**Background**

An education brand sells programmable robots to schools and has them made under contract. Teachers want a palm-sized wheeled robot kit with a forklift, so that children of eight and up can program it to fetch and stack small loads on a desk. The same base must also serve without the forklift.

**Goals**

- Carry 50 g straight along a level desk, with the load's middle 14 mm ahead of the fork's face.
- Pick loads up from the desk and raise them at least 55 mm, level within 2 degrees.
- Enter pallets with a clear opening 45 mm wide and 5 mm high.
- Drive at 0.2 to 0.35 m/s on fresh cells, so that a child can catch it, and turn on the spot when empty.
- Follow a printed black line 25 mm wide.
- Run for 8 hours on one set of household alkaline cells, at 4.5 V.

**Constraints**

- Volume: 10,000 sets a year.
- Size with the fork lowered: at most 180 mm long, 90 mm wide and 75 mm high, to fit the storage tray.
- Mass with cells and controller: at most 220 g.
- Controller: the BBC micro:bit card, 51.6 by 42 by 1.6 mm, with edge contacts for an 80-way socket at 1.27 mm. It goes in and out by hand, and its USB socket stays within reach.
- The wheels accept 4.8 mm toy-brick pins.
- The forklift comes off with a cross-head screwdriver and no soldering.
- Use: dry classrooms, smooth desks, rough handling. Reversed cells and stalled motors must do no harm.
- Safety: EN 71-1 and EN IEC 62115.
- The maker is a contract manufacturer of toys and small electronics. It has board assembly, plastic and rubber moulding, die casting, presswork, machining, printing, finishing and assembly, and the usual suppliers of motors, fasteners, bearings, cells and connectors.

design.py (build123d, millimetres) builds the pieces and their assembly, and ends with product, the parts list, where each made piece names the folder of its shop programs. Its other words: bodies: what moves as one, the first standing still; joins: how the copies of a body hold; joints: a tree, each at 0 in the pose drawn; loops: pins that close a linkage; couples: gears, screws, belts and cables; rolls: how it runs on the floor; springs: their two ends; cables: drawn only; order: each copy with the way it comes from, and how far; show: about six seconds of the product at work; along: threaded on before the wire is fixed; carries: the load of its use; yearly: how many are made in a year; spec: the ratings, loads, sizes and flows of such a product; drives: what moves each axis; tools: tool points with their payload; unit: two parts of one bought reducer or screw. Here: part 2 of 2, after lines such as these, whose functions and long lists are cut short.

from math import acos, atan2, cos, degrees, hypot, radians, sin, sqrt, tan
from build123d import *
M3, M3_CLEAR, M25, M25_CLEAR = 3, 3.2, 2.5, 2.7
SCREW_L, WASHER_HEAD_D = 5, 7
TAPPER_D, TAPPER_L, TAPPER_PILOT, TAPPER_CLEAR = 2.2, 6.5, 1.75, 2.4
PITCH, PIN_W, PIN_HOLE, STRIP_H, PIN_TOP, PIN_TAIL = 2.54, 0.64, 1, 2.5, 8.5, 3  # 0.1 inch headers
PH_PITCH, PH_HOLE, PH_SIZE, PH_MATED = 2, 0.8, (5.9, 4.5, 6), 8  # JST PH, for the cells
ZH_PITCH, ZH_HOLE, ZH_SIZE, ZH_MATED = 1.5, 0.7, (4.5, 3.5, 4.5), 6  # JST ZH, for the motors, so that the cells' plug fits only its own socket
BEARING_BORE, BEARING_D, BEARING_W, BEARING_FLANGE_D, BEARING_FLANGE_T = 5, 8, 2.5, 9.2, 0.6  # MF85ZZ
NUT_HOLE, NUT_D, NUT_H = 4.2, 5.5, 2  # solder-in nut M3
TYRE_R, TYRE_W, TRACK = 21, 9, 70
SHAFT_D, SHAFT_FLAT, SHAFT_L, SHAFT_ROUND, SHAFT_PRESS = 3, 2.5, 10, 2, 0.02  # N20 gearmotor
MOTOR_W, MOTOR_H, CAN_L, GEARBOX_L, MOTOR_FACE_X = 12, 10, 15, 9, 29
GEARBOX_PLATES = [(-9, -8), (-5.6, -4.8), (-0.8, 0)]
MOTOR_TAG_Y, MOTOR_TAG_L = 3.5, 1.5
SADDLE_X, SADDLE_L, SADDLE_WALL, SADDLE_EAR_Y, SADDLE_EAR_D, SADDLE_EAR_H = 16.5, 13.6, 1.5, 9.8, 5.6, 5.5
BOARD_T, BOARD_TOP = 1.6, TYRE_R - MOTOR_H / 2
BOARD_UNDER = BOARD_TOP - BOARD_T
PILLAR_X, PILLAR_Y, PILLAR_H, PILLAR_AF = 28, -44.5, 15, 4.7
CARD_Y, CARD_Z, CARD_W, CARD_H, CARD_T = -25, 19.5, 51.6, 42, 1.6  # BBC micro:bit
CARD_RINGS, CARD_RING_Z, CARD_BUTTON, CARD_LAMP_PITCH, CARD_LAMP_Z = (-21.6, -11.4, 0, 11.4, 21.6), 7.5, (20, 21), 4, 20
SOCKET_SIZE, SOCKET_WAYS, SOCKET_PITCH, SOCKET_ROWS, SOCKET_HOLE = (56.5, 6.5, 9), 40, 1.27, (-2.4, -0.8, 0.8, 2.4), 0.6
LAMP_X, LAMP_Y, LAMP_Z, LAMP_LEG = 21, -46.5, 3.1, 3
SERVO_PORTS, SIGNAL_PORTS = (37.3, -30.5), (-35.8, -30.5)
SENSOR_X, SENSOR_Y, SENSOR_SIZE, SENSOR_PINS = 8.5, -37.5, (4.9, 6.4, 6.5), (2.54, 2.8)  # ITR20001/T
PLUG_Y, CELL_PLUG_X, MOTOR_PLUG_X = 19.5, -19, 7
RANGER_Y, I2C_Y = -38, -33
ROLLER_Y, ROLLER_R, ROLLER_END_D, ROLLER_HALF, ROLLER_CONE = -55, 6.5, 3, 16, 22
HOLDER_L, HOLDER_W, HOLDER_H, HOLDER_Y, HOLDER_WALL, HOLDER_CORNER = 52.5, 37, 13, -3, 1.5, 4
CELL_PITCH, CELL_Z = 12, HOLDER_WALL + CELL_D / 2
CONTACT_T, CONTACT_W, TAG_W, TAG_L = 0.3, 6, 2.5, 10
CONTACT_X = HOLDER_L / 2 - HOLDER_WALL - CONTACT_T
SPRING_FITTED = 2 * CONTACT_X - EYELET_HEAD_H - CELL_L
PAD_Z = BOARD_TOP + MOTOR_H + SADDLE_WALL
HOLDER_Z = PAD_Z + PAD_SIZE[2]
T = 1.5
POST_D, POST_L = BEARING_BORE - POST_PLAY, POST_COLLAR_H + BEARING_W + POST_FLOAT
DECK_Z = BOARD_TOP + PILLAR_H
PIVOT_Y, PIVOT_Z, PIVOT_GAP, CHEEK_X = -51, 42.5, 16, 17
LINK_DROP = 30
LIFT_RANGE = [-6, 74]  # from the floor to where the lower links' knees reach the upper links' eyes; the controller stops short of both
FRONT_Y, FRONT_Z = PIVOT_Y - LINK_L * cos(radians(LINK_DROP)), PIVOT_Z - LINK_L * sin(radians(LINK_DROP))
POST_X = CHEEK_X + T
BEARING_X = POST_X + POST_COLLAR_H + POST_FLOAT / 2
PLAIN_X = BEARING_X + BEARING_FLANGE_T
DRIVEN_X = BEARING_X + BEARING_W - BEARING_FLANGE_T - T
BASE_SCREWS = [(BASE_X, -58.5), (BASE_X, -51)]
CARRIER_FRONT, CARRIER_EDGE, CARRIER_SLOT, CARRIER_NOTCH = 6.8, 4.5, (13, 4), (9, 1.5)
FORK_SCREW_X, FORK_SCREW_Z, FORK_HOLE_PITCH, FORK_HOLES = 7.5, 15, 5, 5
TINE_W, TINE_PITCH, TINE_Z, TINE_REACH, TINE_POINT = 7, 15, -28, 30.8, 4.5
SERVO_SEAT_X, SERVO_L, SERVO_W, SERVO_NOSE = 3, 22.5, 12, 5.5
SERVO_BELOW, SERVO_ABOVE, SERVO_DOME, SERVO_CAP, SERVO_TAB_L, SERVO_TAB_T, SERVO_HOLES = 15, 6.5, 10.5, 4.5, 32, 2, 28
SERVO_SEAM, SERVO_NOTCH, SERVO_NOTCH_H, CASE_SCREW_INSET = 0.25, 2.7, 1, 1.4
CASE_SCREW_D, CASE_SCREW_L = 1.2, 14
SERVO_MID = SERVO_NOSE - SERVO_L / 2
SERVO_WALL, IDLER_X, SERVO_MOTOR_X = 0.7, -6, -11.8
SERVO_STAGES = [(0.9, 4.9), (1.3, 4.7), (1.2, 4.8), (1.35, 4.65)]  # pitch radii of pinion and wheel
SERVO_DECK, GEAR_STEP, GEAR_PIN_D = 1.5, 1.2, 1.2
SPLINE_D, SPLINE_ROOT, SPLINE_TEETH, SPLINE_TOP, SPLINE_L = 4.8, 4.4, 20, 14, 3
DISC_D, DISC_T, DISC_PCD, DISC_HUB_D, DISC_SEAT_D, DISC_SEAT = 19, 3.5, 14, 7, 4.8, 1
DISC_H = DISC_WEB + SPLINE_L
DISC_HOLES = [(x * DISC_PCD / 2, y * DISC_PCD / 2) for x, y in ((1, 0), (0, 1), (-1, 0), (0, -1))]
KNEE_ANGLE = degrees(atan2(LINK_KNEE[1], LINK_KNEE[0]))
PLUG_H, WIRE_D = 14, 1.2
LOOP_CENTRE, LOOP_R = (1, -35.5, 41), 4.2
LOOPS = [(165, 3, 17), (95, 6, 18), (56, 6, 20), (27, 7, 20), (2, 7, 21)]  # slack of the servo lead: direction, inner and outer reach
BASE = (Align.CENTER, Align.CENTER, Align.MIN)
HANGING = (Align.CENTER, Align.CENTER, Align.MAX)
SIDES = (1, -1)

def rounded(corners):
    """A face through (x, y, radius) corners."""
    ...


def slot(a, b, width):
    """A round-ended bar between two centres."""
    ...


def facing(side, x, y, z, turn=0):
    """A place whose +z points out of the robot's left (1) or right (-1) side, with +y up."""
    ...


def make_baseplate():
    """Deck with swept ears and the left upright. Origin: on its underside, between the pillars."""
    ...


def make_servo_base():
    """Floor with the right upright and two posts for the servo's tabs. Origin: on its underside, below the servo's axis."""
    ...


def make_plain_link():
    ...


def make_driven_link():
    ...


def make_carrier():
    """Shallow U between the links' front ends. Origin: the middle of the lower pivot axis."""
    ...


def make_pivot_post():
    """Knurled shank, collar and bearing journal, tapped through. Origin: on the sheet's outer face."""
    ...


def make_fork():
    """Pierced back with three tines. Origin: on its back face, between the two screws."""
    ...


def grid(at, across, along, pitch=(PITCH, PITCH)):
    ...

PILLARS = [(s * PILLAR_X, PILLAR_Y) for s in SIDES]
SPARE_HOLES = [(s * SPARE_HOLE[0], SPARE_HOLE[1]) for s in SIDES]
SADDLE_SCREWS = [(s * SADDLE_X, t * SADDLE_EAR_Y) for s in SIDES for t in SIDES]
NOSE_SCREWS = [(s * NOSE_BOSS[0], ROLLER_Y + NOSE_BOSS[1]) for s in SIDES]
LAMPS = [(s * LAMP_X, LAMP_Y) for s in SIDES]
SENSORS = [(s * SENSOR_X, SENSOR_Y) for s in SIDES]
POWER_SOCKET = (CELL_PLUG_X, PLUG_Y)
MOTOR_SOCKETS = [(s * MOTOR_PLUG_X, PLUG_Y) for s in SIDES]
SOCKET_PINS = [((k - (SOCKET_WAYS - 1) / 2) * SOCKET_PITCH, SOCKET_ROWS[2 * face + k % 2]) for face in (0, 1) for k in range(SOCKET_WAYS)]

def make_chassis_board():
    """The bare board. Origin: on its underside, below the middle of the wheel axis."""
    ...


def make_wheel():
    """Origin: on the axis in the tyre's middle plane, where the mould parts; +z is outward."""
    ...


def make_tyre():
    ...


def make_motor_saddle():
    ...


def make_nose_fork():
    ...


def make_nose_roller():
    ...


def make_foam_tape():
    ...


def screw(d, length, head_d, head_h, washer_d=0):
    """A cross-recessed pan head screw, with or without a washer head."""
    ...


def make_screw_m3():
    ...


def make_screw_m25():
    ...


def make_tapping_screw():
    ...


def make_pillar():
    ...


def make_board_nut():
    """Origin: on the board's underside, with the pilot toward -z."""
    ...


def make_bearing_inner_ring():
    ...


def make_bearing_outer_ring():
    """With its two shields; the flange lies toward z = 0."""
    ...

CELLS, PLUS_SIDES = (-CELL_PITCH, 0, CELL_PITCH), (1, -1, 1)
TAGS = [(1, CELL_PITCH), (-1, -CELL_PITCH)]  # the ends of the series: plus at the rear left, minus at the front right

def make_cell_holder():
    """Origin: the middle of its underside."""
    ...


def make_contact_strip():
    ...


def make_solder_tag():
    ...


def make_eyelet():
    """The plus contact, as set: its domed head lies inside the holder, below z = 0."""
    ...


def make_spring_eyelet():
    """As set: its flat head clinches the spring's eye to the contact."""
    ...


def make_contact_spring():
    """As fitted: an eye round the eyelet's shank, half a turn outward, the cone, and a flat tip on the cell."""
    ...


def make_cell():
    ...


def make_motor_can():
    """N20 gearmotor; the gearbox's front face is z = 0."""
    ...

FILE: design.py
def make_motor_gearbox():
    with BuildPart() as gearbox:
        for z0, z1 in GEARBOX_PLATES:
            with BuildSketch(Plane.XY.offset(z0)):
                RectangleRounded(MOTOR_W, MOTOR_H, 0.5)
            extrude(amount=z1 - z0)
        with Locations((3.7, 2.7), (-3.7, -2.7)):
            Cylinder(1.1, GEARBOX_L, align=HANGING)
        for x, y, radius, z in ((-2.2, 1.4, 2.5, -7.5), (2.2, -1.4, 2.5, -6.7), (-3.4, 2.2, 2.3, -4.2), (3.4, -2.2, 2.3, -3.2)):
            with Locations((x, y)):
                Cylinder(0.5, GEARBOX_L, align=HANGING)
            with Locations((x, y, z)):
                Cylinder(radius, 0.6, align=BASE)
        Cylinder(2, 0.7, align=BASE)
        with Locations((0, 0, GEARBOX_PLATES[1][1])):
            Cylinder(SHAFT_D / 2 + 0.02, GEARBOX_L, align=BASE, mode=Mode.SUBTRACT)
    return gearbox.part


def make_motor_shaft():
    with BuildPart() as shaft:
        with Locations((0, 0, SHAFT_L)):
            Cylinder(SHAFT_D / 2, SHAFT_L - GEARBOX_PLATES[1][1] - 0.05, align=HANGING)
            chamfer(shaft.edges().sort_by(Axis.Z)[-1], 0.3)
            with Locations((0, SHAFT_FLAT - SHAFT_D / 2)):
                Box(SHAFT_D, SHAFT_D, SHAFT_L - SHAFT_ROUND, align=(Align.CENTER, Align.MIN, Align.MAX), mode=Mode.SUBTRACT)
        with Locations((0, 0, GEARBOX_PLATES[2][0] - 0.05)):
            Cylinder(3, 1.2, align=HANGING)
    return shaft.part


def servo_plan(inset=0):
    """The servo case from its shaft end: the body, then the two domes."""
    with BuildSketch(mode=Mode.PRIVATE) as body:
        with Locations((SERVO_MID, 0)):
            RectangleRounded(SERVO_L - 2 * inset, SERVO_W - 2 * inset, 0.9 - inset)
    with BuildSketch(mode=Mode.PRIVATE) as domes:
        Circle(SERVO_NOSE - 0.05 - inset)
        add(slot((IDLER_X, 0), (0, 0), 5.2 - 2 * inset))
    return body.sketch, domes.sketch


CASE_SCREWS = grid((SERVO_MID, 0), 2, 2, (SERVO_L - 2 * CASE_SCREW_INSET, SERVO_W - 2 * CASE_SCREW_INSET))


def make_servo_case():
    """Origin: on the output axis, in the plane of the tabs' seat."""
    with BuildPart() as case:
        for inset, mode in ((0, Mode.ADD), (SERVO_WALL, Mode.SUBTRACT)):
            body, domes = servo_plan(inset)
            extrude(Pos(0, 0, inset + SERVO_NOTCH_H - SERVO_BELOW) * body, SERVO_BELOW - SERVO_NOTCH_H + SERVO_ABOVE - 2 * inset, mode=mode)
            with BuildSketch(Plane.XY.offset(inset - SERVO_BELOW)):  # the cap's corners are notched for the screws' heads
                add(body)
                with Locations((SERVO_MID, 0)), GridLocations(SERVO_L, SERVO_W, 2, 2):
                    RectangleRounded(2 * (SERVO_NOTCH + inset), 2 * (SERVO_NOTCH + inset), 1 + inset, mode=Mode.SUBTRACT)
            extrude(amount=SERVO_NOTCH_H, mode=mode)
            extrude(domes, SERVO_DOME - inset, mode=mode)
            if not inset:
                with BuildSketch():
                    with Locations((SERVO_MID, 0)):
                        RectangleRounded(SERVO_TAB_L, SERVO_W, 0.5)
                        with GridLocations(SERVO_HOLES, 0, 2, 1):
                            Circle(M25_CLEAR / 2, mode=Mode.SUBTRACT)
                        with GridLocations(SERVO_TAB_L - 1, 0, 2, 1):
                            Rectangle(2, 1.2, mode=Mode.SUBTRACT)
                extrude(amount=SERVO_TAB_T)
        with BuildSketch(Plane.XY.offset(SERVO_CAP - SERVO_BELOW), Plane.XY.offset(-SERVO_SEAM)):  # seams of the bottom cap and the gear cover
            with Locations((SERVO_MID, 0)):
                Rectangle(SERVO_L + 1, SERVO_W + 1)
            add(servo_plan(0.2)[0], mode=Mode.SUBTRACT)
        extrude(amount=SERVO_SEAM, mode=Mode.SUBTRACT)
        extrude(Pos(0, 0, SERVO_DECK - SERVO_WALL) * servo_plan(SERVO_WALL / 2)[0], SERVO_WALL)
        with Locations((0, 0, SERVO_NOTCH_H - SERVO_BELOW)), Locations(*CASE_SCREWS):
            Cylinder(1, SERVO_BELOW - SERVO_NOTCH_H + SERVO_DECK, align=BASE)
            Cylinder(CASE_SCREW_D / 2, CASE_SCREW_L + 0.5, align=BASE, mode=Mode.SUBTRACT)
        with Locations((IDLER_X, 0, SERVO_DECK)):
            Cylinder(GEAR_PIN_D / 2, SERVO_DOME - SERVO_DECK, align=BASE)
        with Locations((0, 0, SERVO_DOME)):
            Cylinder(SPLINE_D / 2 + 0.03, SERVO_WALL, align=HANGING, mode=Mode.SUBTRACT)
        with Locations((0, 0, SERVO_DECK), (SERVO_MOTOR_X, 0, SERVO_DECK)):
            Cylinder(1.2, SERVO_WALL, align=HANGING, mode=Mode.SUBTRACT)
    return case.part


def make_servo_case_screw():
    return screw(CASE_SCREW_D, CASE_SCREW_L, 2.2, 1.1)


def make_servo_motor():
    with BuildPart() as motor:
        with BuildSketch(Plane.XY.offset(SERVO_DECK - SERVO_WALL)):
            Circle(4.6)
            Rectangle(7.2, 10, mode=Mode.INTERSECT)
        extrude(amount=-12)
        Cylinder(0.4, SERVO_DECK + GEAR_STEP, align=BASE)
    return motor.part


def make_servo_potentiometer():
    with BuildPart() as pot:
        with Locations((0, 0, SERVO_DECK - SERVO_WALL)):
            Cylinder(4.4, 4.5, align=HANGING)
        Cylinder(GEAR_PIN_D / 2, SERVO_ABOVE + 1, align=BASE)
    return pot.part


def make_servo_board():
    with BuildPart() as board:
        with Locations((SERVO_MID, 0, SERVO_WALL - SERVO_BELOW)):
            Box(SERVO_L - 7, SERVO_W - 2, 0.8, align=BASE)
            with Locations((3, 0, 0.8)):
                Box(5, 4, 1.4, align=BASE)
    return board.part


def servo_gear(stage):
    """Compound gear: the wheel of this stage under the pinion of the next, at their pitch circles"""
    with BuildPart() as gear:
        with Locations((0, 0, SERVO_DECK + 0.1 + stage * GEAR_STEP)):
            Cylinder(SERVO_STAGES[stage][1] - 0.03, 0.8, align=BASE)
            Cylinder(SERVO_STAGES[stage + 1][0] - 0.03, 2 * GEAR_STEP - 0.1 if stage < 2 else 4.5, align=BASE)
        Hole(GEAR_PIN_D / 2 + 0.02)
    return gear.part


def make_servo_first_gear():
    return servo_gear(0)


def make_servo_second_gear():
    return servo_gear(1)


def make_servo_third_gear():
    return servo_gear(2)


def make_servo_pinion():
    with BuildPart() as pinion:
        with Locations((0, 0, SERVO_DECK + 0.1)):
            Cylinder(SERVO_STAGES[0][0] - 0.03, GEAR_STEP - 0.1, align=BASE)
        Hole(0.42)
    return pinion.part


def make_servo_output():
    gear_z, gear_top = SERVO_ABOVE - 0.5, SERVO_DOME - SERVO_WALL - 0.05
    with BuildPart() as output:
        with Locations((0, 0, gear_z)):
            Cylinder(SERVO_STAGES[3][1] - 0.03, gear_top - gear_z, align=BASE)
            Cylinder(SPLINE_D / 2, SERVO_DOME + 0.2 - gear_z, align=BASE)
            Cylinder(GEAR_PIN_D / 2 + 0.02, 1.6, align=BASE, mode=Mode.SUBTRACT)
        with BuildSketch(Plane.XY.offset(SERVO_DOME + 0.2)):
            Polygon(*spline_corners(0.02), align=None)
        extrude(amount=SPLINE_TOP - SERVO_DOME - 0.2)
        with Locations((0, 0, SPLINE_TOP)):
            Hole(M25 / 2, 4.5)
    return output.part


def spline_corners(play=0):
    """The 20-tooth, 4.8 mm output spline of micro servos."""
    steps = ((-0.3, SPLINE_ROOT), (-0.08, SPLINE_D), (0.08, SPLINE_D), (0.3, SPLINE_ROOT))
    return [((d - play) / 2 * cos(a), (d - play) / 2 * sin(a)) for k in range(SPLINE_TEETH) for part, d in steps for a in [radians((k + part) * 360 / SPLINE_TEETH)]]


def make_output_disc():
    """The round metal horn that comes with the servo. Origin: the middle of the face that carries the link."""
    with BuildPart() as disc:
        with BuildSketch(Plane.XZ) as section:
            Polygon((0, 0), (0, -DISC_H), (DISC_HUB_D / 2, -DISC_H), (DISC_HUB_D / 2, -DISC_T), (DISC_D / 2, -DISC_T), (DISC_D / 2, 0), align=None)
            fillet(section.vertices().sort_by_distance((DISC_HUB_D / 2, -DISC_T, 0))[0], 0.5)
            chamfer([*section.vertices().group_by(Axis.X)[-1], section.vertices().sort_by_distance((DISC_HUB_D / 2, -DISC_H, 0))[0]], 0.3)
        revolve(axis=Axis.Z)
        CounterBoreHole(M25_CLEAR / 2, DISC_SEAT_D / 2, DISC_SEAT)
        with BuildSketch(Plane.XY.offset(-DISC_H)):
            Polygon(*spline_corners(), align=None)
        extrude(amount=SPLINE_L, mode=Mode.SUBTRACT)
        with Locations((0, 0, -DISC_H)):
            Cone(SPLINE_D / 2 + 0.2, SPLINE_ROOT / 2 - 0.1, 0.5, align=BASE, mode=Mode.SUBTRACT)
        with Locations(*DISC_HOLES):
            Hole(M3 / 2)
    return disc.part


def make_servo_plug():
    with BuildPart() as plug:
        Box(PITCH - 0.1, 3 * PITCH + 0.2, PLUG_H, align=BASE)
        chamfer(plug.edges().filter_by(Axis.Z).group_by(Axis.X)[0], 0.5)
        with GridLocations(0, PITCH, 1, 3):
            Box(PIN_W - 0.02, PIN_W - 0.02, PIN_TOP - STRIP_H + 0.5, align=BASE, mode=Mode.SUBTRACT)
    return plug.part


def header_strip(ways):
    with BuildPart() as strip:
        with BuildSketch():
            with GridLocations(PITCH, 0, ways, 1):
                add(rounded([(x * PITCH / 2, y * (PITCH / 2 - 0.01), 0.4) for x, y in ((-1, -1), (1, -1), (1, 1), (-1, 1))]))
                Rectangle(PIN_W - 0.03, PIN_W - 0.03, mode=Mode.SUBTRACT)
        extrude(amount=STRIP_H)
    return strip.part


def make_servo_strip():
    return header_strip(2)


def make_signal_strip():
    return header_strip(3)


def make_header_pin():
    with BuildPart() as pin:
        with Locations((0, 0, -PIN_TAIL)):
            Box(PIN_W, PIN_W, PIN_TAIL + PIN_TOP, align=BASE)
        chamfer(pin.edges().group_by(Axis.Z)[-1], 0.15)
    return pin.part


def make_module_socket():
    with BuildPart() as socket:
        Box(4 * PITCH + 0.4, PITCH, PIN_TOP, align=BASE)
        with GridLocations(PITCH, 0, 4, 1):
            Box(0.6, 0.4, PIN_TAIL, align=HANGING)
            with Locations((0, 0, PIN_TOP)):
                Box(1, 1, 6, align=HANGING, mode=Mode.SUBTRACT)
    return socket.part


def jst_socket(size, pitch):
    with BuildPart() as socket:
        Box(*size, align=BASE)
        with Locations((0, 0, 1.2)):
            Box(size[0] - 1.2, size[1] - 1.2, size[2], align=BASE, mode=Mode.SUBTRACT)
            with Locations((0, size[1] / 2)):
                Box(1.2, 2, size[2], align=BASE, mode=Mode.SUBTRACT)
        with GridLocations(pitch, 0, 2, 1):
            Cylinder(0.25, PIN_TAIL, align=HANGING)
    return socket.part


def jst_plug(size, mated):
    with BuildPart() as plug:
        with Locations((0, 0, 1.2)):
            Box(size[0] - 1.18, size[1] - 1.18, mated - 1.2, align=BASE)
            with Locations((0, size[1] / 2 - 0.5)):  # key
                Box(1, 1, mated - 1.2, align=BASE)
        with Locations((0, 0, mated)):
            Box(size[0], size[1], mated - size[2] - 0.5, align=HANGING)
    return plug.part


def make_power_socket():
    return jst_socket(PH_SIZE, PH_PITCH)


def make_power_plug():
    return jst_plug(PH_SIZE, PH_MATED)


def make_motor_socket():
    return jst_socket(ZH_SIZE, ZH_PITCH)


def make_motor_plug():
    return jst_plug(ZH_SIZE, ZH_MATED)


def make_headlamp():
    """5 mm lamp, its legs bent so that it looks ahead. Origin: on the board, between the legs."""
    with BuildPart() as lamp:
        with Locations(Plane.XZ.offset(LAMP_LEG)), Locations((0, LAMP_Z)):
            Cylinder(2.9, 1, align=BASE)
            Cylinder(2.5, 6.1, align=BASE)
            with Locations((0, 0, 6.1)):
                Sphere(2.5)
        with GridLocations(PITCH, 0, 2, 1), Locations((0, 0.25, LAMP_Z + 0.25)):
            Box(0.5, LAMP_LEG + 0.5, 0.5, align=(Align.CENTER, Align.MAX, Align.MAX))
            Box(0.5, 0.5, LAMP_Z + PIN_TAIL, align=(Align.CENTER, Align.MAX, Align.MAX))
    return lamp.part


def make_line_sensor():
    with BuildPart() as sensor:
        Box(*SENSOR_SIZE, align=HANGING)
        with Locations((0, 0, -SENSOR_SIZE[2])), GridLocations(0, SENSOR_PINS[1], 1, 2):
            Cylinder(1.1, 1, align=BASE, mode=Mode.SUBTRACT)
        with GridLocations(*SENSOR_PINS, 2, 2):
            Box(0.5, 0.5, BOARD_T + 1, align=BASE)
    return sensor.part


def make_card_socket():
    with BuildPart() as socket:
        with BuildSketch():
            RectangleRounded(*SOCKET_SIZE[:2], 1.5)
        extrude(amount=SOCKET_SIZE[2])
        with Locations((0, 0, CARD_Z - BOARD_TOP)):
            Box(CARD_W + 0.2, CARD_T - 0.02, SOCKET_SIZE[2], align=BASE, mode=Mode.SUBTRACT)
        chamfer(socket.faces().sort_by(Axis.Z)[-1].inner_wires()[0].edges(), 0.4)
        with Locations(*SOCKET_PINS):
            Box(0.35, 0.35, PIN_TAIL, align=HANGING)
    return socket.part


def make_card():
    """The controller, lying with its lamps up. Origin: the middle of its contact edge."""
    with BuildPart() as card:
        with BuildSketch():
            add(rounded([(-CARD_W / 2, 0, 1), (CARD_W / 2, 0, 1), (CARD_W / 2, CARD_H, 3), (-CARD_W / 2, CARD_H, 3)]))
            with Locations(*[(x, CARD_RING_Z) for x in CARD_RINGS]):
                Circle(2, mode=Mode.SUBTRACT)
        extrude(amount=CARD_T / 2, both=True)
        for x, y, size in ((14, 27, 6), (-14, 25, 5), (17, 15, 2), (17, 19, 2)):  # processor, USB chip and motion sensors
            with Locations((x, y, -CARD_T / 2)):
                Box(size, size, 0.9, align=HANGING)
    return card.part


def make_card_button():
    with BuildPart() as button:
        Box(6, 6, 3.5, align=BASE)
        Cylinder(1.75, 4.8, align=BASE)
        with GridLocations(4.4, 4.4, 2, 2):
            Cylinder(0.45, 3.8, align=BASE)
        with GridLocations(4.5, 0, 2, 1):  # four legs with their feet
            Box(0.7, 6.6, 1.5, align=BASE)
            Box(0.9, 8.6, 0.4, align=BASE)
    return button.part


def make_card_lamp():
    with BuildPart() as lamp:
        Box(0.8, 1.6, 0.6, align=BASE)
    return lamp.part


def make_card_usb_socket():
    with BuildPart() as shell:
        with BuildSketch(Plane.XZ):
            add(rounded([(-3, 0, 0.3), (3, 0, 0.3), (3.8, 0.9, 0.3), (3.8, 2.6, 0.5), (-3.8, 2.6, 0.5), (-3.8, 0.9, 0.3)]))
        extrude(amount=5.5)
        with BuildSketch(Plane.XZ):
            add(rounded([(-2.8, 0.3, 0), (2.8, 0.3, 0), (3.5, 1.1, 0), (3.5, 2.3, 0), (-3.5, 2.3, 0), (-3.5, 1.1, 0)]))
            with Locations((0, 1.6)):
                Rectangle(5, 0.6, mode=Mode.SUBTRACT)
        extrude(amount=4, mode=Mode.SUBTRACT)
        for z, flare, width in ((0.15, -35, 5), (2.45, 35, 6)):  # flared lips
            with Locations(Location((0, -0.1, z), (flare, 0, 0))):
                Box(width, 0.7, 0.25, align=(Align.CENTER, Align.MIN, Align.CENTER))
    return shell.part


def make_card_cell_socket():
    with BuildPart() as socket:
        Box(8, 7.5, 5, align=(Align.CENTER, Align.MAX, Align.MIN))
        with Locations((0, 0, 0.8)):
            Box(5.2, 5.5, 3.4, align=(Align.CENTER, Align.MAX, Align.MIN), mode=Mode.SUBTRACT)
            Box(2.4, 3.5, 5, align=(Align.CENTER, Align.MAX, Align.MIN), mode=Mode.SUBTRACT)
    return socket.part


# ================================================================ assembly
def on_board(at):
    return Pos(*at, BOARD_TOP)


def under(at, z):
    return Pos(*at, z) * Rot(180, 0, 0)


UPPER_Z, FRONT_UPPER_Z = PIVOT_Z + PIVOT_GAP, FRONT_Z + PIVOT_GAP
PIVOTS = [(1, PIVOT_Y, UPPER_Z), (1, FRONT_Y, FRONT_UPPER_Z), (-1, PIVOT_Y, UPPER_Z), (-1, FRONT_Y, FRONT_UPPER_Z), (-1, PIVOT_Y, PIVOT_Z), (-1, FRONT_Y, FRONT_Z), (1, FRONT_Y, FRONT_Z)]
FORK_Y, FORK_Z = FRONT_Y - CARRIER_FRONT, FRONT_Z + FORK_SCREW_Z
CELL_AXIS_Z = HOLDER_Z + CELL_Z

if __name__ == "__main__":
    screw_m3, screw_m25, tapper, pillar = make_screw_m3(), make_screw_m25(), make_tapping_screw(), make_pillar()
    wheel, tyre, saddle, can, gearbox, shaft = make_wheel(), make_tyre(), make_motor_saddle(), make_motor_can(), make_motor_gearbox(), make_motor_shaft()
    link, inner_ring, outer_ring, post, case_screw = make_plain_link(), make_bearing_inner_ring(), make_bearing_outer_ring(), make_pivot_post(), make_servo_case_screw()
    strip, tag, eyelet, spring_eyelet, spring, cell = make_contact_strip(), make_solder_tag(), make_eyelet(), make_spring_eyelet(), make_contact_spring(), make_cell()
    servo_strip, signal_strip, pin, module_socket = make_servo_strip(), make_signal_strip(), make_header_pin(), make_module_socket()
    motor_socket, motor_plug, headlamp, sensor, board_nut = make_motor_socket(), make_motor_plug(), make_headlamp(), make_line_sensor(), make_board_nut()
    button, card_lamp = make_card_button(), make_card_lamp()
    servo = facing(1, SERVO_SEAT_X, PIVOT_Y, PIVOT_Z)
    disc = facing(1, DRIVEN_X, PIVOT_Y, PIVOT_Z, LINK_DROP - KNEE_ANGLE)
    card = Pos(0, CARD_Y, CARD_Z) * Rot(90, 0, 0)
    card_front, card_back = card * Pos(0, 0, CARD_T / 2), card * Rot(0, 180, 0) * Pos(0, 0, CARD_T / 2)
    assembly = Compound(children=[
        Pos(0, 0, BOARD_UNDER) * make_chassis_board(),  # Chassis board-1
        on_board((0, CARD_Y)) * make_card_socket(),  # Card socket-1
        *[on_board(at) * headlamp for at in LAMPS],  # Headlamp
        *[Pos(*at, BOARD_UNDER) * sensor for at in SENSORS],  # Line sensor
        *[on_board((0, y)) * module_socket for y in (RANGER_Y, I2C_Y)],  # Module socket
        *[under(at, BOARD_UNDER) * board_nut for at in SPARE_HOLES],  # Board nut
        on_board(POWER_SOCKET) * make_power_socket(),  # Power socket-1
        on_board(POWER_SOCKET) * make_power_plug(),  # Power plug-1
        *[on_board(at) * motor_socket for at in MOTOR_SOCKETS],  # Motor socket
        *[on_board(at) * motor_plug for at in MOTOR_SOCKETS],  # Motor plug
        on_board(SERVO_PORTS) * Pos(0, -PITCH) * servo_strip,  # Servo ground strip-1
        on_board(SERVO_PORTS) * servo_strip,  # Servo supply strip-1
        on_board(SERVO_PORTS) * Pos(0, PITCH) * servo_strip,  # Servo signal strip-1
        on_board(SIGNAL_PORTS) * Pos(0, -PITCH) * signal_strip,  # Port ground strip-1
        on_board(SIGNAL_PORTS) * signal_strip,  # Port supply strip-1
        on_board(SIGNAL_PORTS) * Pos(0, PITCH) * signal_strip,  # Port signal strip-1
        *[on_board(at) * pin for at in grid(SERVO_PORTS, 2, 3) + grid(SIGNAL_PORTS, 3, 3)],  # Header pin
        *[facing(s, MOTOR_FACE_X, 0, TYRE_R) * can for s in SIDES],  # Motor can
        *[facing(s, MOTOR_FACE_X, 0, TYRE_R) * gearbox for s in SIDES],  # Motor gearbox
        *[facing(s, MOTOR_FACE_X, 0, TYRE_R) * shaft for s in SIDES],  # Motor shaft
        *[on_board((s * SADDLE_X, 0)) * Rot(0, 0, 90 - 90 * s) * saddle for s in SIDES],  # Motor saddle
        *[under(at, BOARD_UNDER) * tapper for at in SADDLE_SCREWS],  # Tapping screw
        *[facing(s, TRACK / 2, 0, TYRE_R) * wheel for s in SIDES],  # Wheel
        *[facing(1, s * TRACK / 2, 0, TYRE_R) * tyre for s in SIDES],  # Tyre
        Pos(0, ROLLER_Y, BOARD_UNDER) * Rot(0, 180, 0) * make_nose_fork(),  # Nose fork-1
        *[on_board(at) * tapper for at in NOSE_SCREWS],  # Tapping screw
        facing(1, 0, ROLLER_Y, ROLLER_R) * make_nose_roller(),  # Nose roller-1
        Pos(0, 0, PAD_Z) * make_foam_tape(),  # Foam tape-1
        Pos(0, HOLDER_Y, HOLDER_Z) * make_cell_holder(),  # Cell holder-1
        *[facing(s, CONTACT_X, HOLDER_Y - y / 2, CELL_AXIS_Z) * strip for s, y in TAGS],  # Contact strip
        *[facing(s, CONTACT_X, HOLDER_Y + y, CELL_AXIS_Z) * tag for s, y in TAGS],  # Solder tag
        *[facing(s, CONTACT_X, HOLDER_Y + y, CELL_AXIS_Z) * eyelet for s, y in zip(PLUS_SIDES, CELLS)],  # Eyelet
        *[facing(-s, CONTACT_X, HOLDER_Y + y, CELL_AXIS_Z) * spring_eyelet for s, y in zip(PLUS_SIDES, CELLS)],  # Spring eyelet
        *[facing(s, -CONTACT_X, HOLDER_Y + y, CELL_AXIS_Z) * spring for s, y in zip(PLUS_SIDES, CELLS)],  # Contact spring
        *[facing(s, SPRING_FITTED - CONTACT_X, HOLDER_Y + y, CELL_AXIS_Z) * cell for s, y in zip(PLUS_SIDES, CELLS)],  # Cell
        card * make_card(),  # Card-1
        *[card_front * Pos(s * CARD_BUTTON[0], CARD_BUTTON[1]) * button for s in SIDES],  # Card button
        card_back * Pos(10.5, CARD_H - 3.5) * Rot(0, 0, 90) * button,  # Card button-3
        *[card_front * Pos(*at) * card_lamp for at in grid((0, CARD_LAMP_Z), 5, 5, (CARD_LAMP_PITCH, CARD_LAMP_PITCH))],  # Card lamp
        card_back * Pos(0, CARD_H + 0.7) * make_card_usb_socket(),  # Card USB socket-1
        card_back * Pos(19, CARD_H - 0.5) * make_card_cell_socket(),  # Card cell socket-1
        *[on_board(at) * pillar for at in PILLARS],  # Pillar
        *[under(at, BOARD_UNDER) * screw_m3 for at in PILLARS],  # Pillar screw
        *[Pos(*at, DECK_Z + T) * screw_m3 for at in PILLARS],  # Pillar screw
        Pos(0, PILLAR_Y, DECK_Z) * make_baseplate(),  # Baseplate-1
        Pos(0, PIVOT_Y, DECK_Z + T) * make_servo_base(),  # Servo base-1
        *[under(at, DECK_Z) * screw_m3 for at in BASE_SCREWS],  # Base screw
        servo * make_servo_case(),  # Servo case-1
        *[servo * under(at, SERVO_NOTCH_H - SERVO_BELOW) * case_screw for at in CASE_SCREWS],  # Servo case screw
        servo * Pos(SERVO_MOTOR_X, 0) * make_servo_motor(),  # Servo motor-1
        servo * make_servo_potentiometer(),  # Servo potentiometer-1
        servo * make_servo_board(),  # Servo board-1
        servo * Pos(SERVO_MOTOR_X, 0) * make_servo_pinion(),  # Servo pinion-1
        servo * Pos(IDLER_X, 0) * make_servo_first_gear(),  # Servo first gear-1
        servo * make_servo_second_gear(),  # Servo second gear-1
        servo * Pos(IDLER_X, 0) * make_servo_third_gear(),  # Servo third gear-1
        servo * Rot(0, 0, LINK_DROP - KNEE_ANGLE) * make_servo_output(),  # Servo output-1
        *[servo * Pos(SERVO_MID + s * SERVO_HOLES / 2, 0, SERVO_TAB_T) * screw_m25 for s in SIDES],  # Servo screw
        disc * Pos(0, 0, -DISC_SEAT) * screw_m25,  # Servo screw-3
        on_board(SERVO_PORTS) * Pos(-PITCH / 2, 0, STRIP_H) * make_servo_plug(),  # Servo plug-1
        disc * make_output_disc(),  # Output disc-1
        facing(1, DRIVEN_X, PIVOT_Y, PIVOT_Z, LINK_DROP) * make_driven_link(),  # Driven link-1
        *[disc * Pos(s * DISC_PCD / 2, 0, T) * screw_m3 for s in SIDES],  # Disc screw
        *[facing(1, x, PIVOT_Y, z, LINK_DROP) * link for x, z in ((PLAIN_X, UPPER_Z), (-PLAIN_X - T, UPPER_Z), (-PLAIN_X - T, PIVOT_Z))],  # Plain link
        *[facing(s, BEARING_X, y, z) * inner_ring for s, y, z in PIVOTS],  # Bearing inner ring
        *[facing(s, BEARING_X, y, z) * outer_ring for s, y, z in PIVOTS[:-1]],  # Bearing outer ring
        facing(-1, -BEARING_X - BEARING_W, FRONT_Y, FRONT_Z) * outer_ring,  # Bearing outer ring-7
        *[facing(s, POST_X, y, z) * post for s, y, z in PIVOTS],  # Pivot post
        *[facing(s, POST_X + POST_L, y, z) * screw_m3 for s, y, z in PIVOTS],  # Pivot screw
        Pos(0, FRONT_Y, FRONT_Z) * make_carrier(),  # Carrier-1
        Pos(0, FORK_Y, FORK_Z) * make_fork(),  # Fork-1
        *[Pos(s * FORK_SCREW_X, FORK_Y - T, FORK_Z) * Rot(90, 0, 0) * screw_m3 for s in SIDES],  # Fork screw
    ])


# ================================================================ leads
def lead(d, colour, points):
    return {"d": d, "finish": f"{colour} plastic", "through": [["frame", list(at), list(way)] for at, way in points]}


def servo_wire(k, colour):
    """One wire (k = -1, 0, 1) of the servo's flat lead: out of the case, through five loops, down into its plug."""
    x, y, z = Vector(1, 0, 0), Vector(0, 1, 0), Vector(0, 0, 1)
    centre, rise = Vector(LOOP_CENTRE), z * (k * WIRE_D)
    outlet = Vector(SERVO_SEAT_X - SERVO_BELOW + 2.5, PIVOT_Y + SERVO_NOSE, PIVOT_Z)
    points, ends = [(outlet + rise, y), (outlet + Vector(4.2, 4.6, -1.5) + rise, x - z * 0.3)], []
    for angle, inner, outer in LOOPS:
        out, aside = x.rotate(Axis.Y, -angle), (-z).rotate(Axis.Y, -angle)
        spot = lambda reach, across, step: centre + out * reach + y * across + aside * (k * WIRE_D + step)
        start = spot(inner, 0, -1.7)
        points += [((start + ends[-1]) / 2 if ends else start, y), (spot(inner + LOOP_R + 1, LOOP_R, -1), out + aside * 0.12), (spot(outer - LOOP_R, LOOP_R, -0.5), out + aside * 0.08),
                   (spot(outer, 0, 0), aside * 0.08 - y), (spot(outer - LOOP_R, -LOOP_R, 0.5), aside * 0.08 - out), (spot(inner + LOOP_R + 1, -LOOP_R, 1), aside * 0.12 - out)]
        ends.append(spot(inner, 0, 1.7))
    plug = Vector(SERVO_PORTS[0] - PITCH / 2, SERVO_PORTS[1] + k * PITCH, BOARD_TOP + STRIP_H + PLUG_H)
    points += [(ends[-1] - z, y - z * 0.25), (ends[-1] + Vector(4.5, 4, -3), x - z * 0.2), (Vector(plug.X - 13, SERVO_PORTS[1] - 1.5 + k * 0.9, plug.Z + 2 - k * 0.8), x + z * 0.25),
               (plug + Vector(-4.2, 0, 4.5), x), (plug, -z)]
    return lead(WIRE_D, colour, points)


def motor_wire(side, pole, colour):
    tag = Vector(side * (MOTOR_FACE_X - GEARBOX_L - CAN_L - 1), -pole * MOTOR_TAG_Y, TYRE_R + 0.75)
    entry = Vector(side * (MOTOR_PLUG_X - pole * ZH_PITCH / 2), PLUG_Y, BOARD_TOP + ZH_MATED)
    lane = side * (3.2 - 0.6 * pole)
    return lead(0.8, colour, [(tag, (0, 0, 1)), ((lane, tag.Y + 4, TYRE_R + 4.8), (0, 1, 0)), (entry + Vector(0, -3.2, 3.2), (0, 1, 0)), (entry, (0, 0, -1))])


def cell_wire(side, colour):
    tag = Vector(side * (CONTACT_X + CONTACT_T + 0.5), HOLDER_Y + side * CELL_PITCH, CELL_AXIS_Z + TAG_W / 2 - TAG_L)
    entry = Vector(CELL_PLUG_X + side * PH_PITCH / 2, PLUG_Y, BOARD_TOP + PH_MATED)
    behind = [((tag.X - 5, PLUG_Y - 3, HOLDER_Z - 1), (-1, 0, 0)), ((0, PLUG_Y - 3, HOLDER_Z - 1), (-1, 0, 0)), (entry + Vector(4, 0, 4), (-1, 0, 0))] if side > 0 else \
             [((tag.X, PLUG_Y - 12, tag.Z), (0, 1, 0)), (entry + Vector(-2.5, -3.2, 4.2), (0.6, 0.8, 0))]
    return lead(1, colour, [(tag, (0, 1, 0)), *behind, (entry, (0, 0, -1))])


# ================================================================ product
def copies(name, *numbers):
    return [f"{name}-{n}" for n in numbers]


def made(folder, material, finish):
    return {"folder": folder, "material": material, "finish": finish}


def bought(name, finish, material, grams, **more):
    return {"bought": name, "finish": finish, "material": material, "grams": grams, **more}


def thread(male, d, pitch, start, end, at=(0, 0)):
    return {"male": male, "d": d, "pitch": pitch, "from": [*at, start], "to": [*at, end]}


def hinge(name, on, moves, y, z, x=0, **more):
    return {"name": name, "type": "hinge", "on": on, "moves": moves, "at": [x, y, z], "axis": [-1, 0, 0], **more}


def put(names, way=None, travel=15):
    return {"put": names, "from": way, "travel": travel} if way else {"put": names}


UP, DOWN, LEFT, RIGHT, AHEAD = [0, 0, 1], [0, 0, -1], [1, 0, 0], [-1, 0, 0], [0, -1, 0]
ALU, ANODISED = "aluminium 5052-H32", "#202022 anodised aluminium"
SERVO = "9 g micro servo 4.8 V with metal spur gearbox"
MOTOR = "N20 gear motor 1:150, 133 rpm, 5 V"
CARD = "BBC micro:bit controller card 3.3 V"
BEARING = "flanged ball bearing MF85ZZ, 5 x 8 x 2.5"
HOLDER = "battery holder 3 x AAA with leads, nickel-plated steel contacts, 2 A"
HEADER = "pin header 2.54 mm, 3 A"

SCREW_M3 = bought("washer head screw M3x5, cross recess, locking patch", "nickel", "steel", 0.7, threads=[thread(True, M3, 0.5, 0, -SCREW_L)])
PIVOT_X = BEARING_X + BEARING_W / 2
STAGE_RATIOS = [wheel_r / pinion_r for pinion_r, wheel_r in SERVO_STAGES]
SERVO_TRAIN = ["Servo pinion-1", "Servo first gear-1", "Servo second gear-1", "Servo third gear-1", "Servo output-1"]
SERVO_JOINTS = ["servo rotor", "servo first gear", "servo second gear", "servo third gear", "lift"]
SERVO_PARTS = ["Servo case-1", *copies("Servo case screw", 1, 2, 3, 4), "Servo motor-1", "Servo potentiometer-1", "Servo board-1", *SERVO_TRAIN]
CARD_PARTS = ["Card-1", *copies("Card button", 1, 2, 3), *copies("Card lamp", *range(1, 26)), "Card USB socket-1", "Card cell socket-1"]
HOLDER_PARTS = ["Cell holder-1", *copies("Contact strip", 1, 2), *copies("Solder tag", 1, 2), *[copy for name in ("Eyelet", "Spring eyelet", "Contact spring") for copy in copies(name, 1, 2, 3)]]
STRIPS = [f"{port} {row} strip-1" for port in ("Servo", "Port") for row in ("ground", "supply", "signal")]
HEADER_PINS = copies("Header pin", *range(1, 16))
ON_TOP = ["Card socket-1", *copies("Headlamp", 1, 2), *copies("Module socket", 1, 2), "Power socket-1", *copies("Motor socket", 1, 2)]
UNDERNEATH = copies("Line sensor", 1, 2) + copies("Board nut", 1, 2)
LINKS = {"upper left link": ("Plain link-1", 1, 2), "upper right link": ("Plain link-2", 3, 4), "lower right link": ("Plain link-3", 5, 6)}
POSTS = {"Baseplate-1": (1,), "Servo base-1": (3, 5), "Carrier-1": (2, 4, 6, 7)}


def bearings(*numbers):
    return [f"Bearing {ring} ring-{n}" for n in numbers for ring in ("outer", "inner")]


def with_posts(group, plate):
    """The posts are pressed into a plate after it is anodised."""
    sides = {way: [n for n in POSTS[plate] if PIVOTS[n - 1][0] == way] for way in SIDES}
    return {"group": group, "steps": [put([plate]), *[put(copies("Pivot post", *numbers), [way, 0, 0], 5) for way, numbers in sides.items() if numbers]]}


product = {
    "name": "Two-wheel forklift robot",
    "yearly": 10000,
    "pieces": {
        "Chassis board": made("chassis_board", "FR4", "black plastic"),
        "Baseplate": made("baseplate", ALU, ANODISED),
        "Servo base": made("servo_base", ALU, ANODISED),
        "Plain link": made("plain_link", ALU, ANODISED),
        "Driven link": made("driven_link", ALU, ANODISED),
        "Carrier": made("carrier", ALU, ANODISED),
        "Fork": made("fork", ALU, ANODISED),
        "Pivot post": {**made("pivot_post", "cold-heading steel C10C", "nickel"), "threads": [thread(False, M3, 0.5, -T, POST_L)]},
        "Wheel": made("wheel", "ABS", "white plastic"),
        "Tyre": made("tyre", "rubber NR", "black rubber"),
        "Motor saddle": made("motor_saddle", "ABS", "white plastic"),
        "Nose fork": made("nose_fork", "PA6", "white plastic"),
        "Nose roller": made("nose_roller", "acetal (POM)", "white plastic"),
        "Foam tape": made("foam_tape", "foam", "black foam"),
        "Cell holder": bought(HOLDER, "black plastic", "ABS", 5.6),
        "Contact strip": bought(HOLDER, "nickel", "steel", 0.2),
        "Contact spring": bought(HOLDER, "nickel", "spring steel", 0.2),
        "Solder tag": bought(HOLDER, "nickel", "brass", 0.1),
        "Eyelet": bought(HOLDER, "nickel", "brass", 0.2),
        "Spring eyelet": bought(HOLDER, "nickel", "brass", 0.2),
        "Cell": {"bought": "CELL AAA", "finish": "#b8b4a8 paint", "grams": 11.3},
        "Pillar": bought("hexagon spacer M3 x 15, tapped through", "brass", "brass", 1.5, threads=[thread(False, M3, 0.5, 0, PILLAR_H)]),
        "Pillar screw": SCREW_M3, "Base screw": SCREW_M3, "Disc screw": SCREW_M3, "Fork screw": SCREW_M3, "Pivot screw": SCREW_M3,
        "Board nut": bought("solder-in nut M3 x 2, tin-plated", "tin", "steel", 0.35, threads=[thread(False, M3, 0.5, NUT_H, 0.2 - BOARD_T)]),
        "Servo screw": bought("small pan head screw M2.5x5, cross recess, locking patch", "nickel", "steel", 0.35, threads=[thread(True, M25, 0.45, 0, -SCREW_L)]),
        "Tapping screw": {"bought": f"TAPPING {TAPPER_D}x{TAPPER_L}"},
        "Bearing inner ring": bought(BEARING, "steel", "steel", 0.14),
        "Bearing outer ring": bought(BEARING, "steel", "steel", 0.28),
        "Motor can": bought(MOTOR, "steel", "steel", 5.5),
        "Motor gearbox": bought(MOTOR, "brass", "brass", 3.1),
        "Motor shaft": bought(MOTOR, "steel", "steel", 0.9),
        "Servo case": bought(SERVO, "#2440f0 clear plastic", "PC", 2.6),
        "Servo case screw": bought(SERVO, "nickel", "steel", 0.1),
        "Servo motor": bought(SERVO, "steel", "steel", 3.8),
        "Servo potentiometer": bought(SERVO, "#20806a plastic", "PBT", 0.9),
        "Servo board": bought(SERVO, "green plastic", "FR4", 0.8),
        "Servo pinion": bought(SERVO, "brass", "brass", 0.02),
        "Servo first gear": bought(SERVO, "brass", "brass", 0.5),
        "Servo second gear": bought(SERVO, "brass", "brass", 0.5),
        "Servo third gear": bought(SERVO, "brass", "brass", 0.6),
        "Servo output": bought(SERVO, "steel", "steel", 2, threads=[thread(False, M25, 0.45, SPLINE_TOP, SPLINE_TOP - 4.5)]),
        "Output disc": bought("round aluminium servo horn, 4.8 mm spline, 4 x M3 on PCD 14", "aluminium", "aluminium 6061-T6", 2.5,
                              threads=[thread(False, M3, 0.5, 0, -DISC_T, at) for at in DISC_HOLES]),
        "Servo plug": bought("3-way servo plug 2.54 mm, 3 A", "black plastic", "PA6", 0.4),
        "Card": bought(CARD, "#1c1c20 plastic", "FR4", 7),
        "Card button": bought(CARD, "#403632 plastic", "PA6", 0.3),
        "Card lamp": bought(CARD, "#d8d0a8 plastic", "PC", 0.002),
        "Card USB socket": bought(CARD, "steel", "steel", 0.3),
        "Card cell socket": bought(CARD, "#efe6c8 plastic", "PA6", 0.3),
        "Card socket": bought("80-way card edge socket 1.27 mm", "black plastic", "PBT", 5),
        "Headlamp": bought("red LED 5 mm 10 mA, legs formed", "#c01810 plastic", "PC", 0.3),
        "Line sensor": bought("reflective infrared sensor ITR20001/T, 10 mA", "black plastic", "PC", 0.4),
        "Module socket": bought("4-way socket strip 2.54 mm", "black plastic", "PBT", 0.3),
        "Power socket": bought("JST PH 2-way socket, 2 A", "#efe6c8 plastic", "PA6", 0.15),
        "Power plug": bought("JST PH 2-way plug, 2 A", "white plastic", "PA6", 0.15),
        "Motor socket": bought("JST ZH 2-way socket, 1 A", "#efe6c8 plastic", "PA6", 0.08),
        "Motor plug": bought("JST ZH 2-way plug, 1 A", "white plastic", "PA6", 0.08),
        **{f"{port} {row} strip": bought(HEADER, f"{colour} plastic", "PBT", 0.05) for port in ("Servo", "Port") for row, colour in (("ground", "black"), ("supply", "#d8283c"), ("signal", "#6cb860"))},
        "Header pin": bought(HEADER, "nickel", "brass", 0.04),
    },
    "bodies": {
        "frame": ["Chassis board-1"],
        "left wheel": ["Wheel-1", "Tyre-1", "Motor shaft-1"],
        "right wheel": ["Wheel-2", "Tyre-2", "Motor shaft-2"],
        "nose roller": ["Nose roller-1"],
        "driven link": ["Driven link-1", "Output disc-1", "Servo output-1", "Servo screw-3", *copies("Disc screw", 1, 2), "Bearing outer ring-7"],
        **{body: [link, *copies("Bearing outer ring", a, b)] for body, (link, a, b) in LINKS.items()},
        "carrier": ["Carrier-1", "Fork-1", *copies("Fork screw", 1, 2), *[copy for name in ("Pivot screw", "Pivot post", "Bearing inner ring") for copy in copies(name, *POSTS["Carrier-1"])]],
        **{body: [gear] for body, gear in zip(SERVO_JOINTS[:-1], SERVO_TRAIN)},
    },
    "joins": [
        *[[part, "Chassis board-1", "solder"] for part in ON_TOP + UNDERNEATH + HEADER_PINS],
        *[[f"{name} plug-{n}", f"{name} socket-{n}", "press"] for name, n in (("Power", 1), ("Motor", 1), ("Motor", 2))],  # plugs and card are held by spring contacts and pull out by hand
        *[["Servo plug-1", f"Header pin-{n}", "press"] for n in (1, 2, 3)],
        ["Card-1", "Card socket-1", "press"],
        *[[STRIPS[3 * (n > 5) + n % 3], pin, "press"] for n, pin in enumerate(HEADER_PINS)],
        *[[part, "Card-1", "solder"] for part in CARD_PARTS[1:]],
        ["Nose roller-1", "Nose fork-1", "snap"],
        *[[f"Wheel-{n}", f"Motor shaft-{n}", "press"] for n in (1, 2)],
        *[[f"Tyre-{n}", f"Wheel-{n}", "press"] for n in (1, 2)],  # stretched over the rim's bead
        *[["Foam tape-1", piece, "glue"] for piece in ("Motor saddle-1", "Motor saddle-2", "Cell holder-1")],  # by the tape's own adhesive
        *[[cell, "Cell holder-1", "snap"] for cell in copies("Cell", 1, 2, 3)],
        *[[f"Pivot post-{n}", plate, "press"] for plate, numbers in POSTS.items() for n in numbers],
        *[[f"Bearing outer ring-{n}", link, "glue"] for link, a, b in LINKS.values() for n in (a, b)],  # retaining compound
        ["Bearing outer ring-7", "Driven link-1", "glue"],
    ],
    "joints": [
        hinge("left wheel", "frame", "left wheel", 0, TYRE_R, MOTOR_FACE_X),
        hinge("right wheel", "frame", "right wheel", 0, TYRE_R, -MOTOR_FACE_X),
        hinge("nose roller", "frame", "nose roller", ROLLER_Y, ROLLER_R),
        hinge("lift", "frame", "driven link", PIVOT_Y, PIVOT_Z, SERVO_SEAT_X + SERVO_DOME, range=LIFT_RANGE),
        hinge("carrier", "driven link", "carrier", FRONT_Y, FRONT_Z, PIVOT_X),
        *[hinge(body, "frame", body, y, z, s * PIVOT_X) for body, (s, y, z) in zip(LINKS, PIVOTS[::2])],
        *[hinge(body, "frame", body, PIVOT_Y + offset, PIVOT_Z, SERVO_SEAT_X + SERVO_DECK + GEAR_STEP) for body, offset in zip(SERVO_JOINTS, (SERVO_MOTOR_X, IDLER_X, 0, IDLER_X))],
    ],
    "loops": [{"between": [body, "carrier"], "at": [s * PIVOT_X, y, z], "axis": [1, 0, 0]} for body, (s, y, z) in zip(LINKS, PIVOTS[1::2])],
    "couples": [{"follows": SERVO_JOINTS[n], "drive": SERVO_JOINTS[n + 1], "ratio": -STAGE_RATIOS[n], "between": SERVO_TRAIN[n:n + 2], "unit": True} for n in (3, 2, 1, 0)],
    "springs": [{"copy": f"Contact spring-{n}", "from": ["frame", [-s * CONTACT_X, HOLDER_Y + y, CELL_AXIS_Z]], "to": ["frame", [s * (SPRING_FITTED - CONTACT_X), HOLDER_Y + y, CELL_AXIS_Z]]}
                for n, (s, y) in enumerate(zip(PLUS_SIDES, CELLS), 1)],
    # The torques are estimates for such motors on 4.5 V, the speeds those without load.
    "drives": [
        *[{"joint": f"{side} wheel", "by": [f"Motor gearbox-{n}", f"Motor shaft-{n}"], "rated": 0.03, "peak": 0.1, "speed": 798} for n, side in ((1, "left"), (2, "right"))],
        {"joint": "lift", "by": ["Servo case-1", "Servo output-1"], "rated": 0.07, "peak": 0.2, "speed": 600},
    ],
    # The payload is an estimate, for a centred load that is lifted gently and carried straight on a level floor, with the fork low or high.
    # The robot tips at 65 g with the links level, 75 g with the fork low. With 50 g the tyres keep 19 to 35 g against the roller's drag of 5 g.
    # The roller doesn't swivel and must skid in a turn, so the robot turns on the spot with 15 g at most.
    "tools": [{"on": "Fork-1", "at": [0, FORK_Y - TINE_REACH / 2, FORK_Z + TINE_Z + T], "payload_kg": 0.05}],
    "rolls": {"along": [0, -1, 0], "wheels": [["left wheel", "Tyre-1"], ["right wheel", "Tyre-2"], ["nose roller", "Nose roller-1"]]},
    "carries": [{"on": ["Fork-1"], "newtons": 0.5}],
    # Rails: VBAT, 4.5 V from three AAA cells, by the holder's red and black leads, plug J1, resettable fuse F1 (holds 1.1 A, trips at 2.2 A) and FETs Q2 and Q3.
    #        Running takes 0.5 A. With all drives stalled and all lamps lit a stiff supply would give 1.9 A; the cells (0.6 ohm, and 0.15 in the springs) give 1.3 A.
    #        The FETs block reversed cells, and slide switch SW1 works their gates (the stop: it cuts every drive).
    #        +3V3, 150 mA from regulator U1, for the helper controller U2, the line sensors, the lamps and the infrared receiver.
    #        CARD, from +3V3 through Schottky diode D6, for the card: on USB it can't feed the robot while SW1 is off.
    # Wheel motors: 0.45 A each at stall, from bridge U3 (TB6612, 1.2 A a side) by two leads each, plugs J2 (left) and J3 (right), which are smaller than J1.
    # Servo: 0.7 A at stall, from VBAT by its brown and red wires on port S2 of J4; the orange one carries U2's pulse. Its potentiometer is wired inside it.
    # Line sensors, headlamps, button and receiver sit on the board. There are no brakes, wheel encoders or fans.
    "cables": [
        *[servo_wire(k, colour) for k, colour in ((-1, "#6a3828"), (0, "#e03820"), (1, "#f89018"))],  # its plug seated on the inner port
        *[motor_wire(s, pole, colour) for s in SIDES for pole, colour in ((1, "red"), (-1, "black"))],
        cell_wire(1, "red"), cell_wire(-1, "black"),
    ],
    "order": [
        put(["Chassis board-1"]),
        put(ON_TOP, UP),
        put(STRIPS + HEADER_PINS, UP),
        put(UNDERNEATH, DOWN),
        *[put([f"Motor can-{n}", f"Motor gearbox-{n}", f"Motor shaft-{n}"], UP) for n in (1, 2)],
        put(copies("Motor saddle", 1, 2), UP),
        put(copies("Tapping screw", 1, 2, 3, 4), DOWN),
        put(copies("Motor plug", 1, 2), UP),
        put(["Nose fork-1"], DOWN),
        put(copies("Tapping screw", 5, 6), UP),
        put(["Nose roller-1"], DOWN),
        *[step for n, way in ((1, LEFT), (2, RIGHT)) for step in ({"group": f"wheel {n}", "steps": [put([f"Wheel-{n}"]), put([f"Tyre-{n}"], way)]}, put([f"@wheel {n}"], way))],
        put(["Foam tape-1"], UP),
        put(HOLDER_PARTS, UP),
        put(["Power plug-1"], UP),
        put(copies("Pillar", 1, 2), UP),
        put(copies("Pillar screw", 1, 2), DOWN),
        {"group": "lift", "steps": [
            with_posts("servo base", "Servo base-1"),
            put(["@servo base"]),
            put(SERVO_PARTS, UP, 35),  # from above, as its lead can't pass between case and post
            put(copies("Servo screw", 1, 2), LEFT),
            with_posts("baseplate", "Baseplate-1"),
            put(["@baseplate"], DOWN, 35),
            put(copies("Base screw", 1, 2), DOWN),
            put(["Output disc-1"], LEFT, 20),  # clocked so that the servo's centre lies at the middle of the lift
            put(["Servo screw-3"], LEFT),
            {"group": "driven link", "steps": [put(["Driven link-1"]), put(bearings(7), LEFT, 5)]},
            put(["@driven link"], LEFT),
            put(copies("Disc screw", 1, 2), LEFT),
            with_posts("carrier", "Carrier-1"),
            put(["@carrier"], RIGHT, 10),
            put(["Pivot screw-7"], LEFT),
            *[step for (body, (link, a, b)), out, inward in zip(LINKS.items(), (LEFT, RIGHT, RIGHT), (RIGHT, LEFT, LEFT))  # each link slips over both of its posts
              for step in ({"group": body, "steps": [put([link]), put(bearings(a), inward, 5), put(bearings(b), inward, 5)]}, put([f"@{body}"], out), put(copies("Pivot screw", a, b), out))],
            put(["Fork-1"], AHEAD),
            put(copies("Fork screw", 1, 2), AHEAD)]},
        put(["@lift"], UP, 35),
        put(copies("Pillar screw", 3, 4), UP),
        put(["Servo plug-1"], UP),
        put(copies("Cell", 1, 2, 3), UP),
        put(CARD_PARTS, UP, 45),
    ],
    "show": [
        {"move": {"lift": LIFT_RANGE[0] + 1}, "seconds": 0.5},
        {"move": {"roll": 70}, "seconds": 1.2},
        {"move": {"lift": LIFT_RANGE[1] - 2}, "seconds": 1.5},
        {"move": {"roll": 0}, "seconds": 1.3},
        {"move": {"lift": 0}, "seconds": 1.5},
    ],
    "spec": {"grams": 190, "size": [81, 156, 64], "volts": 4.5, "run_hours": 8},
}
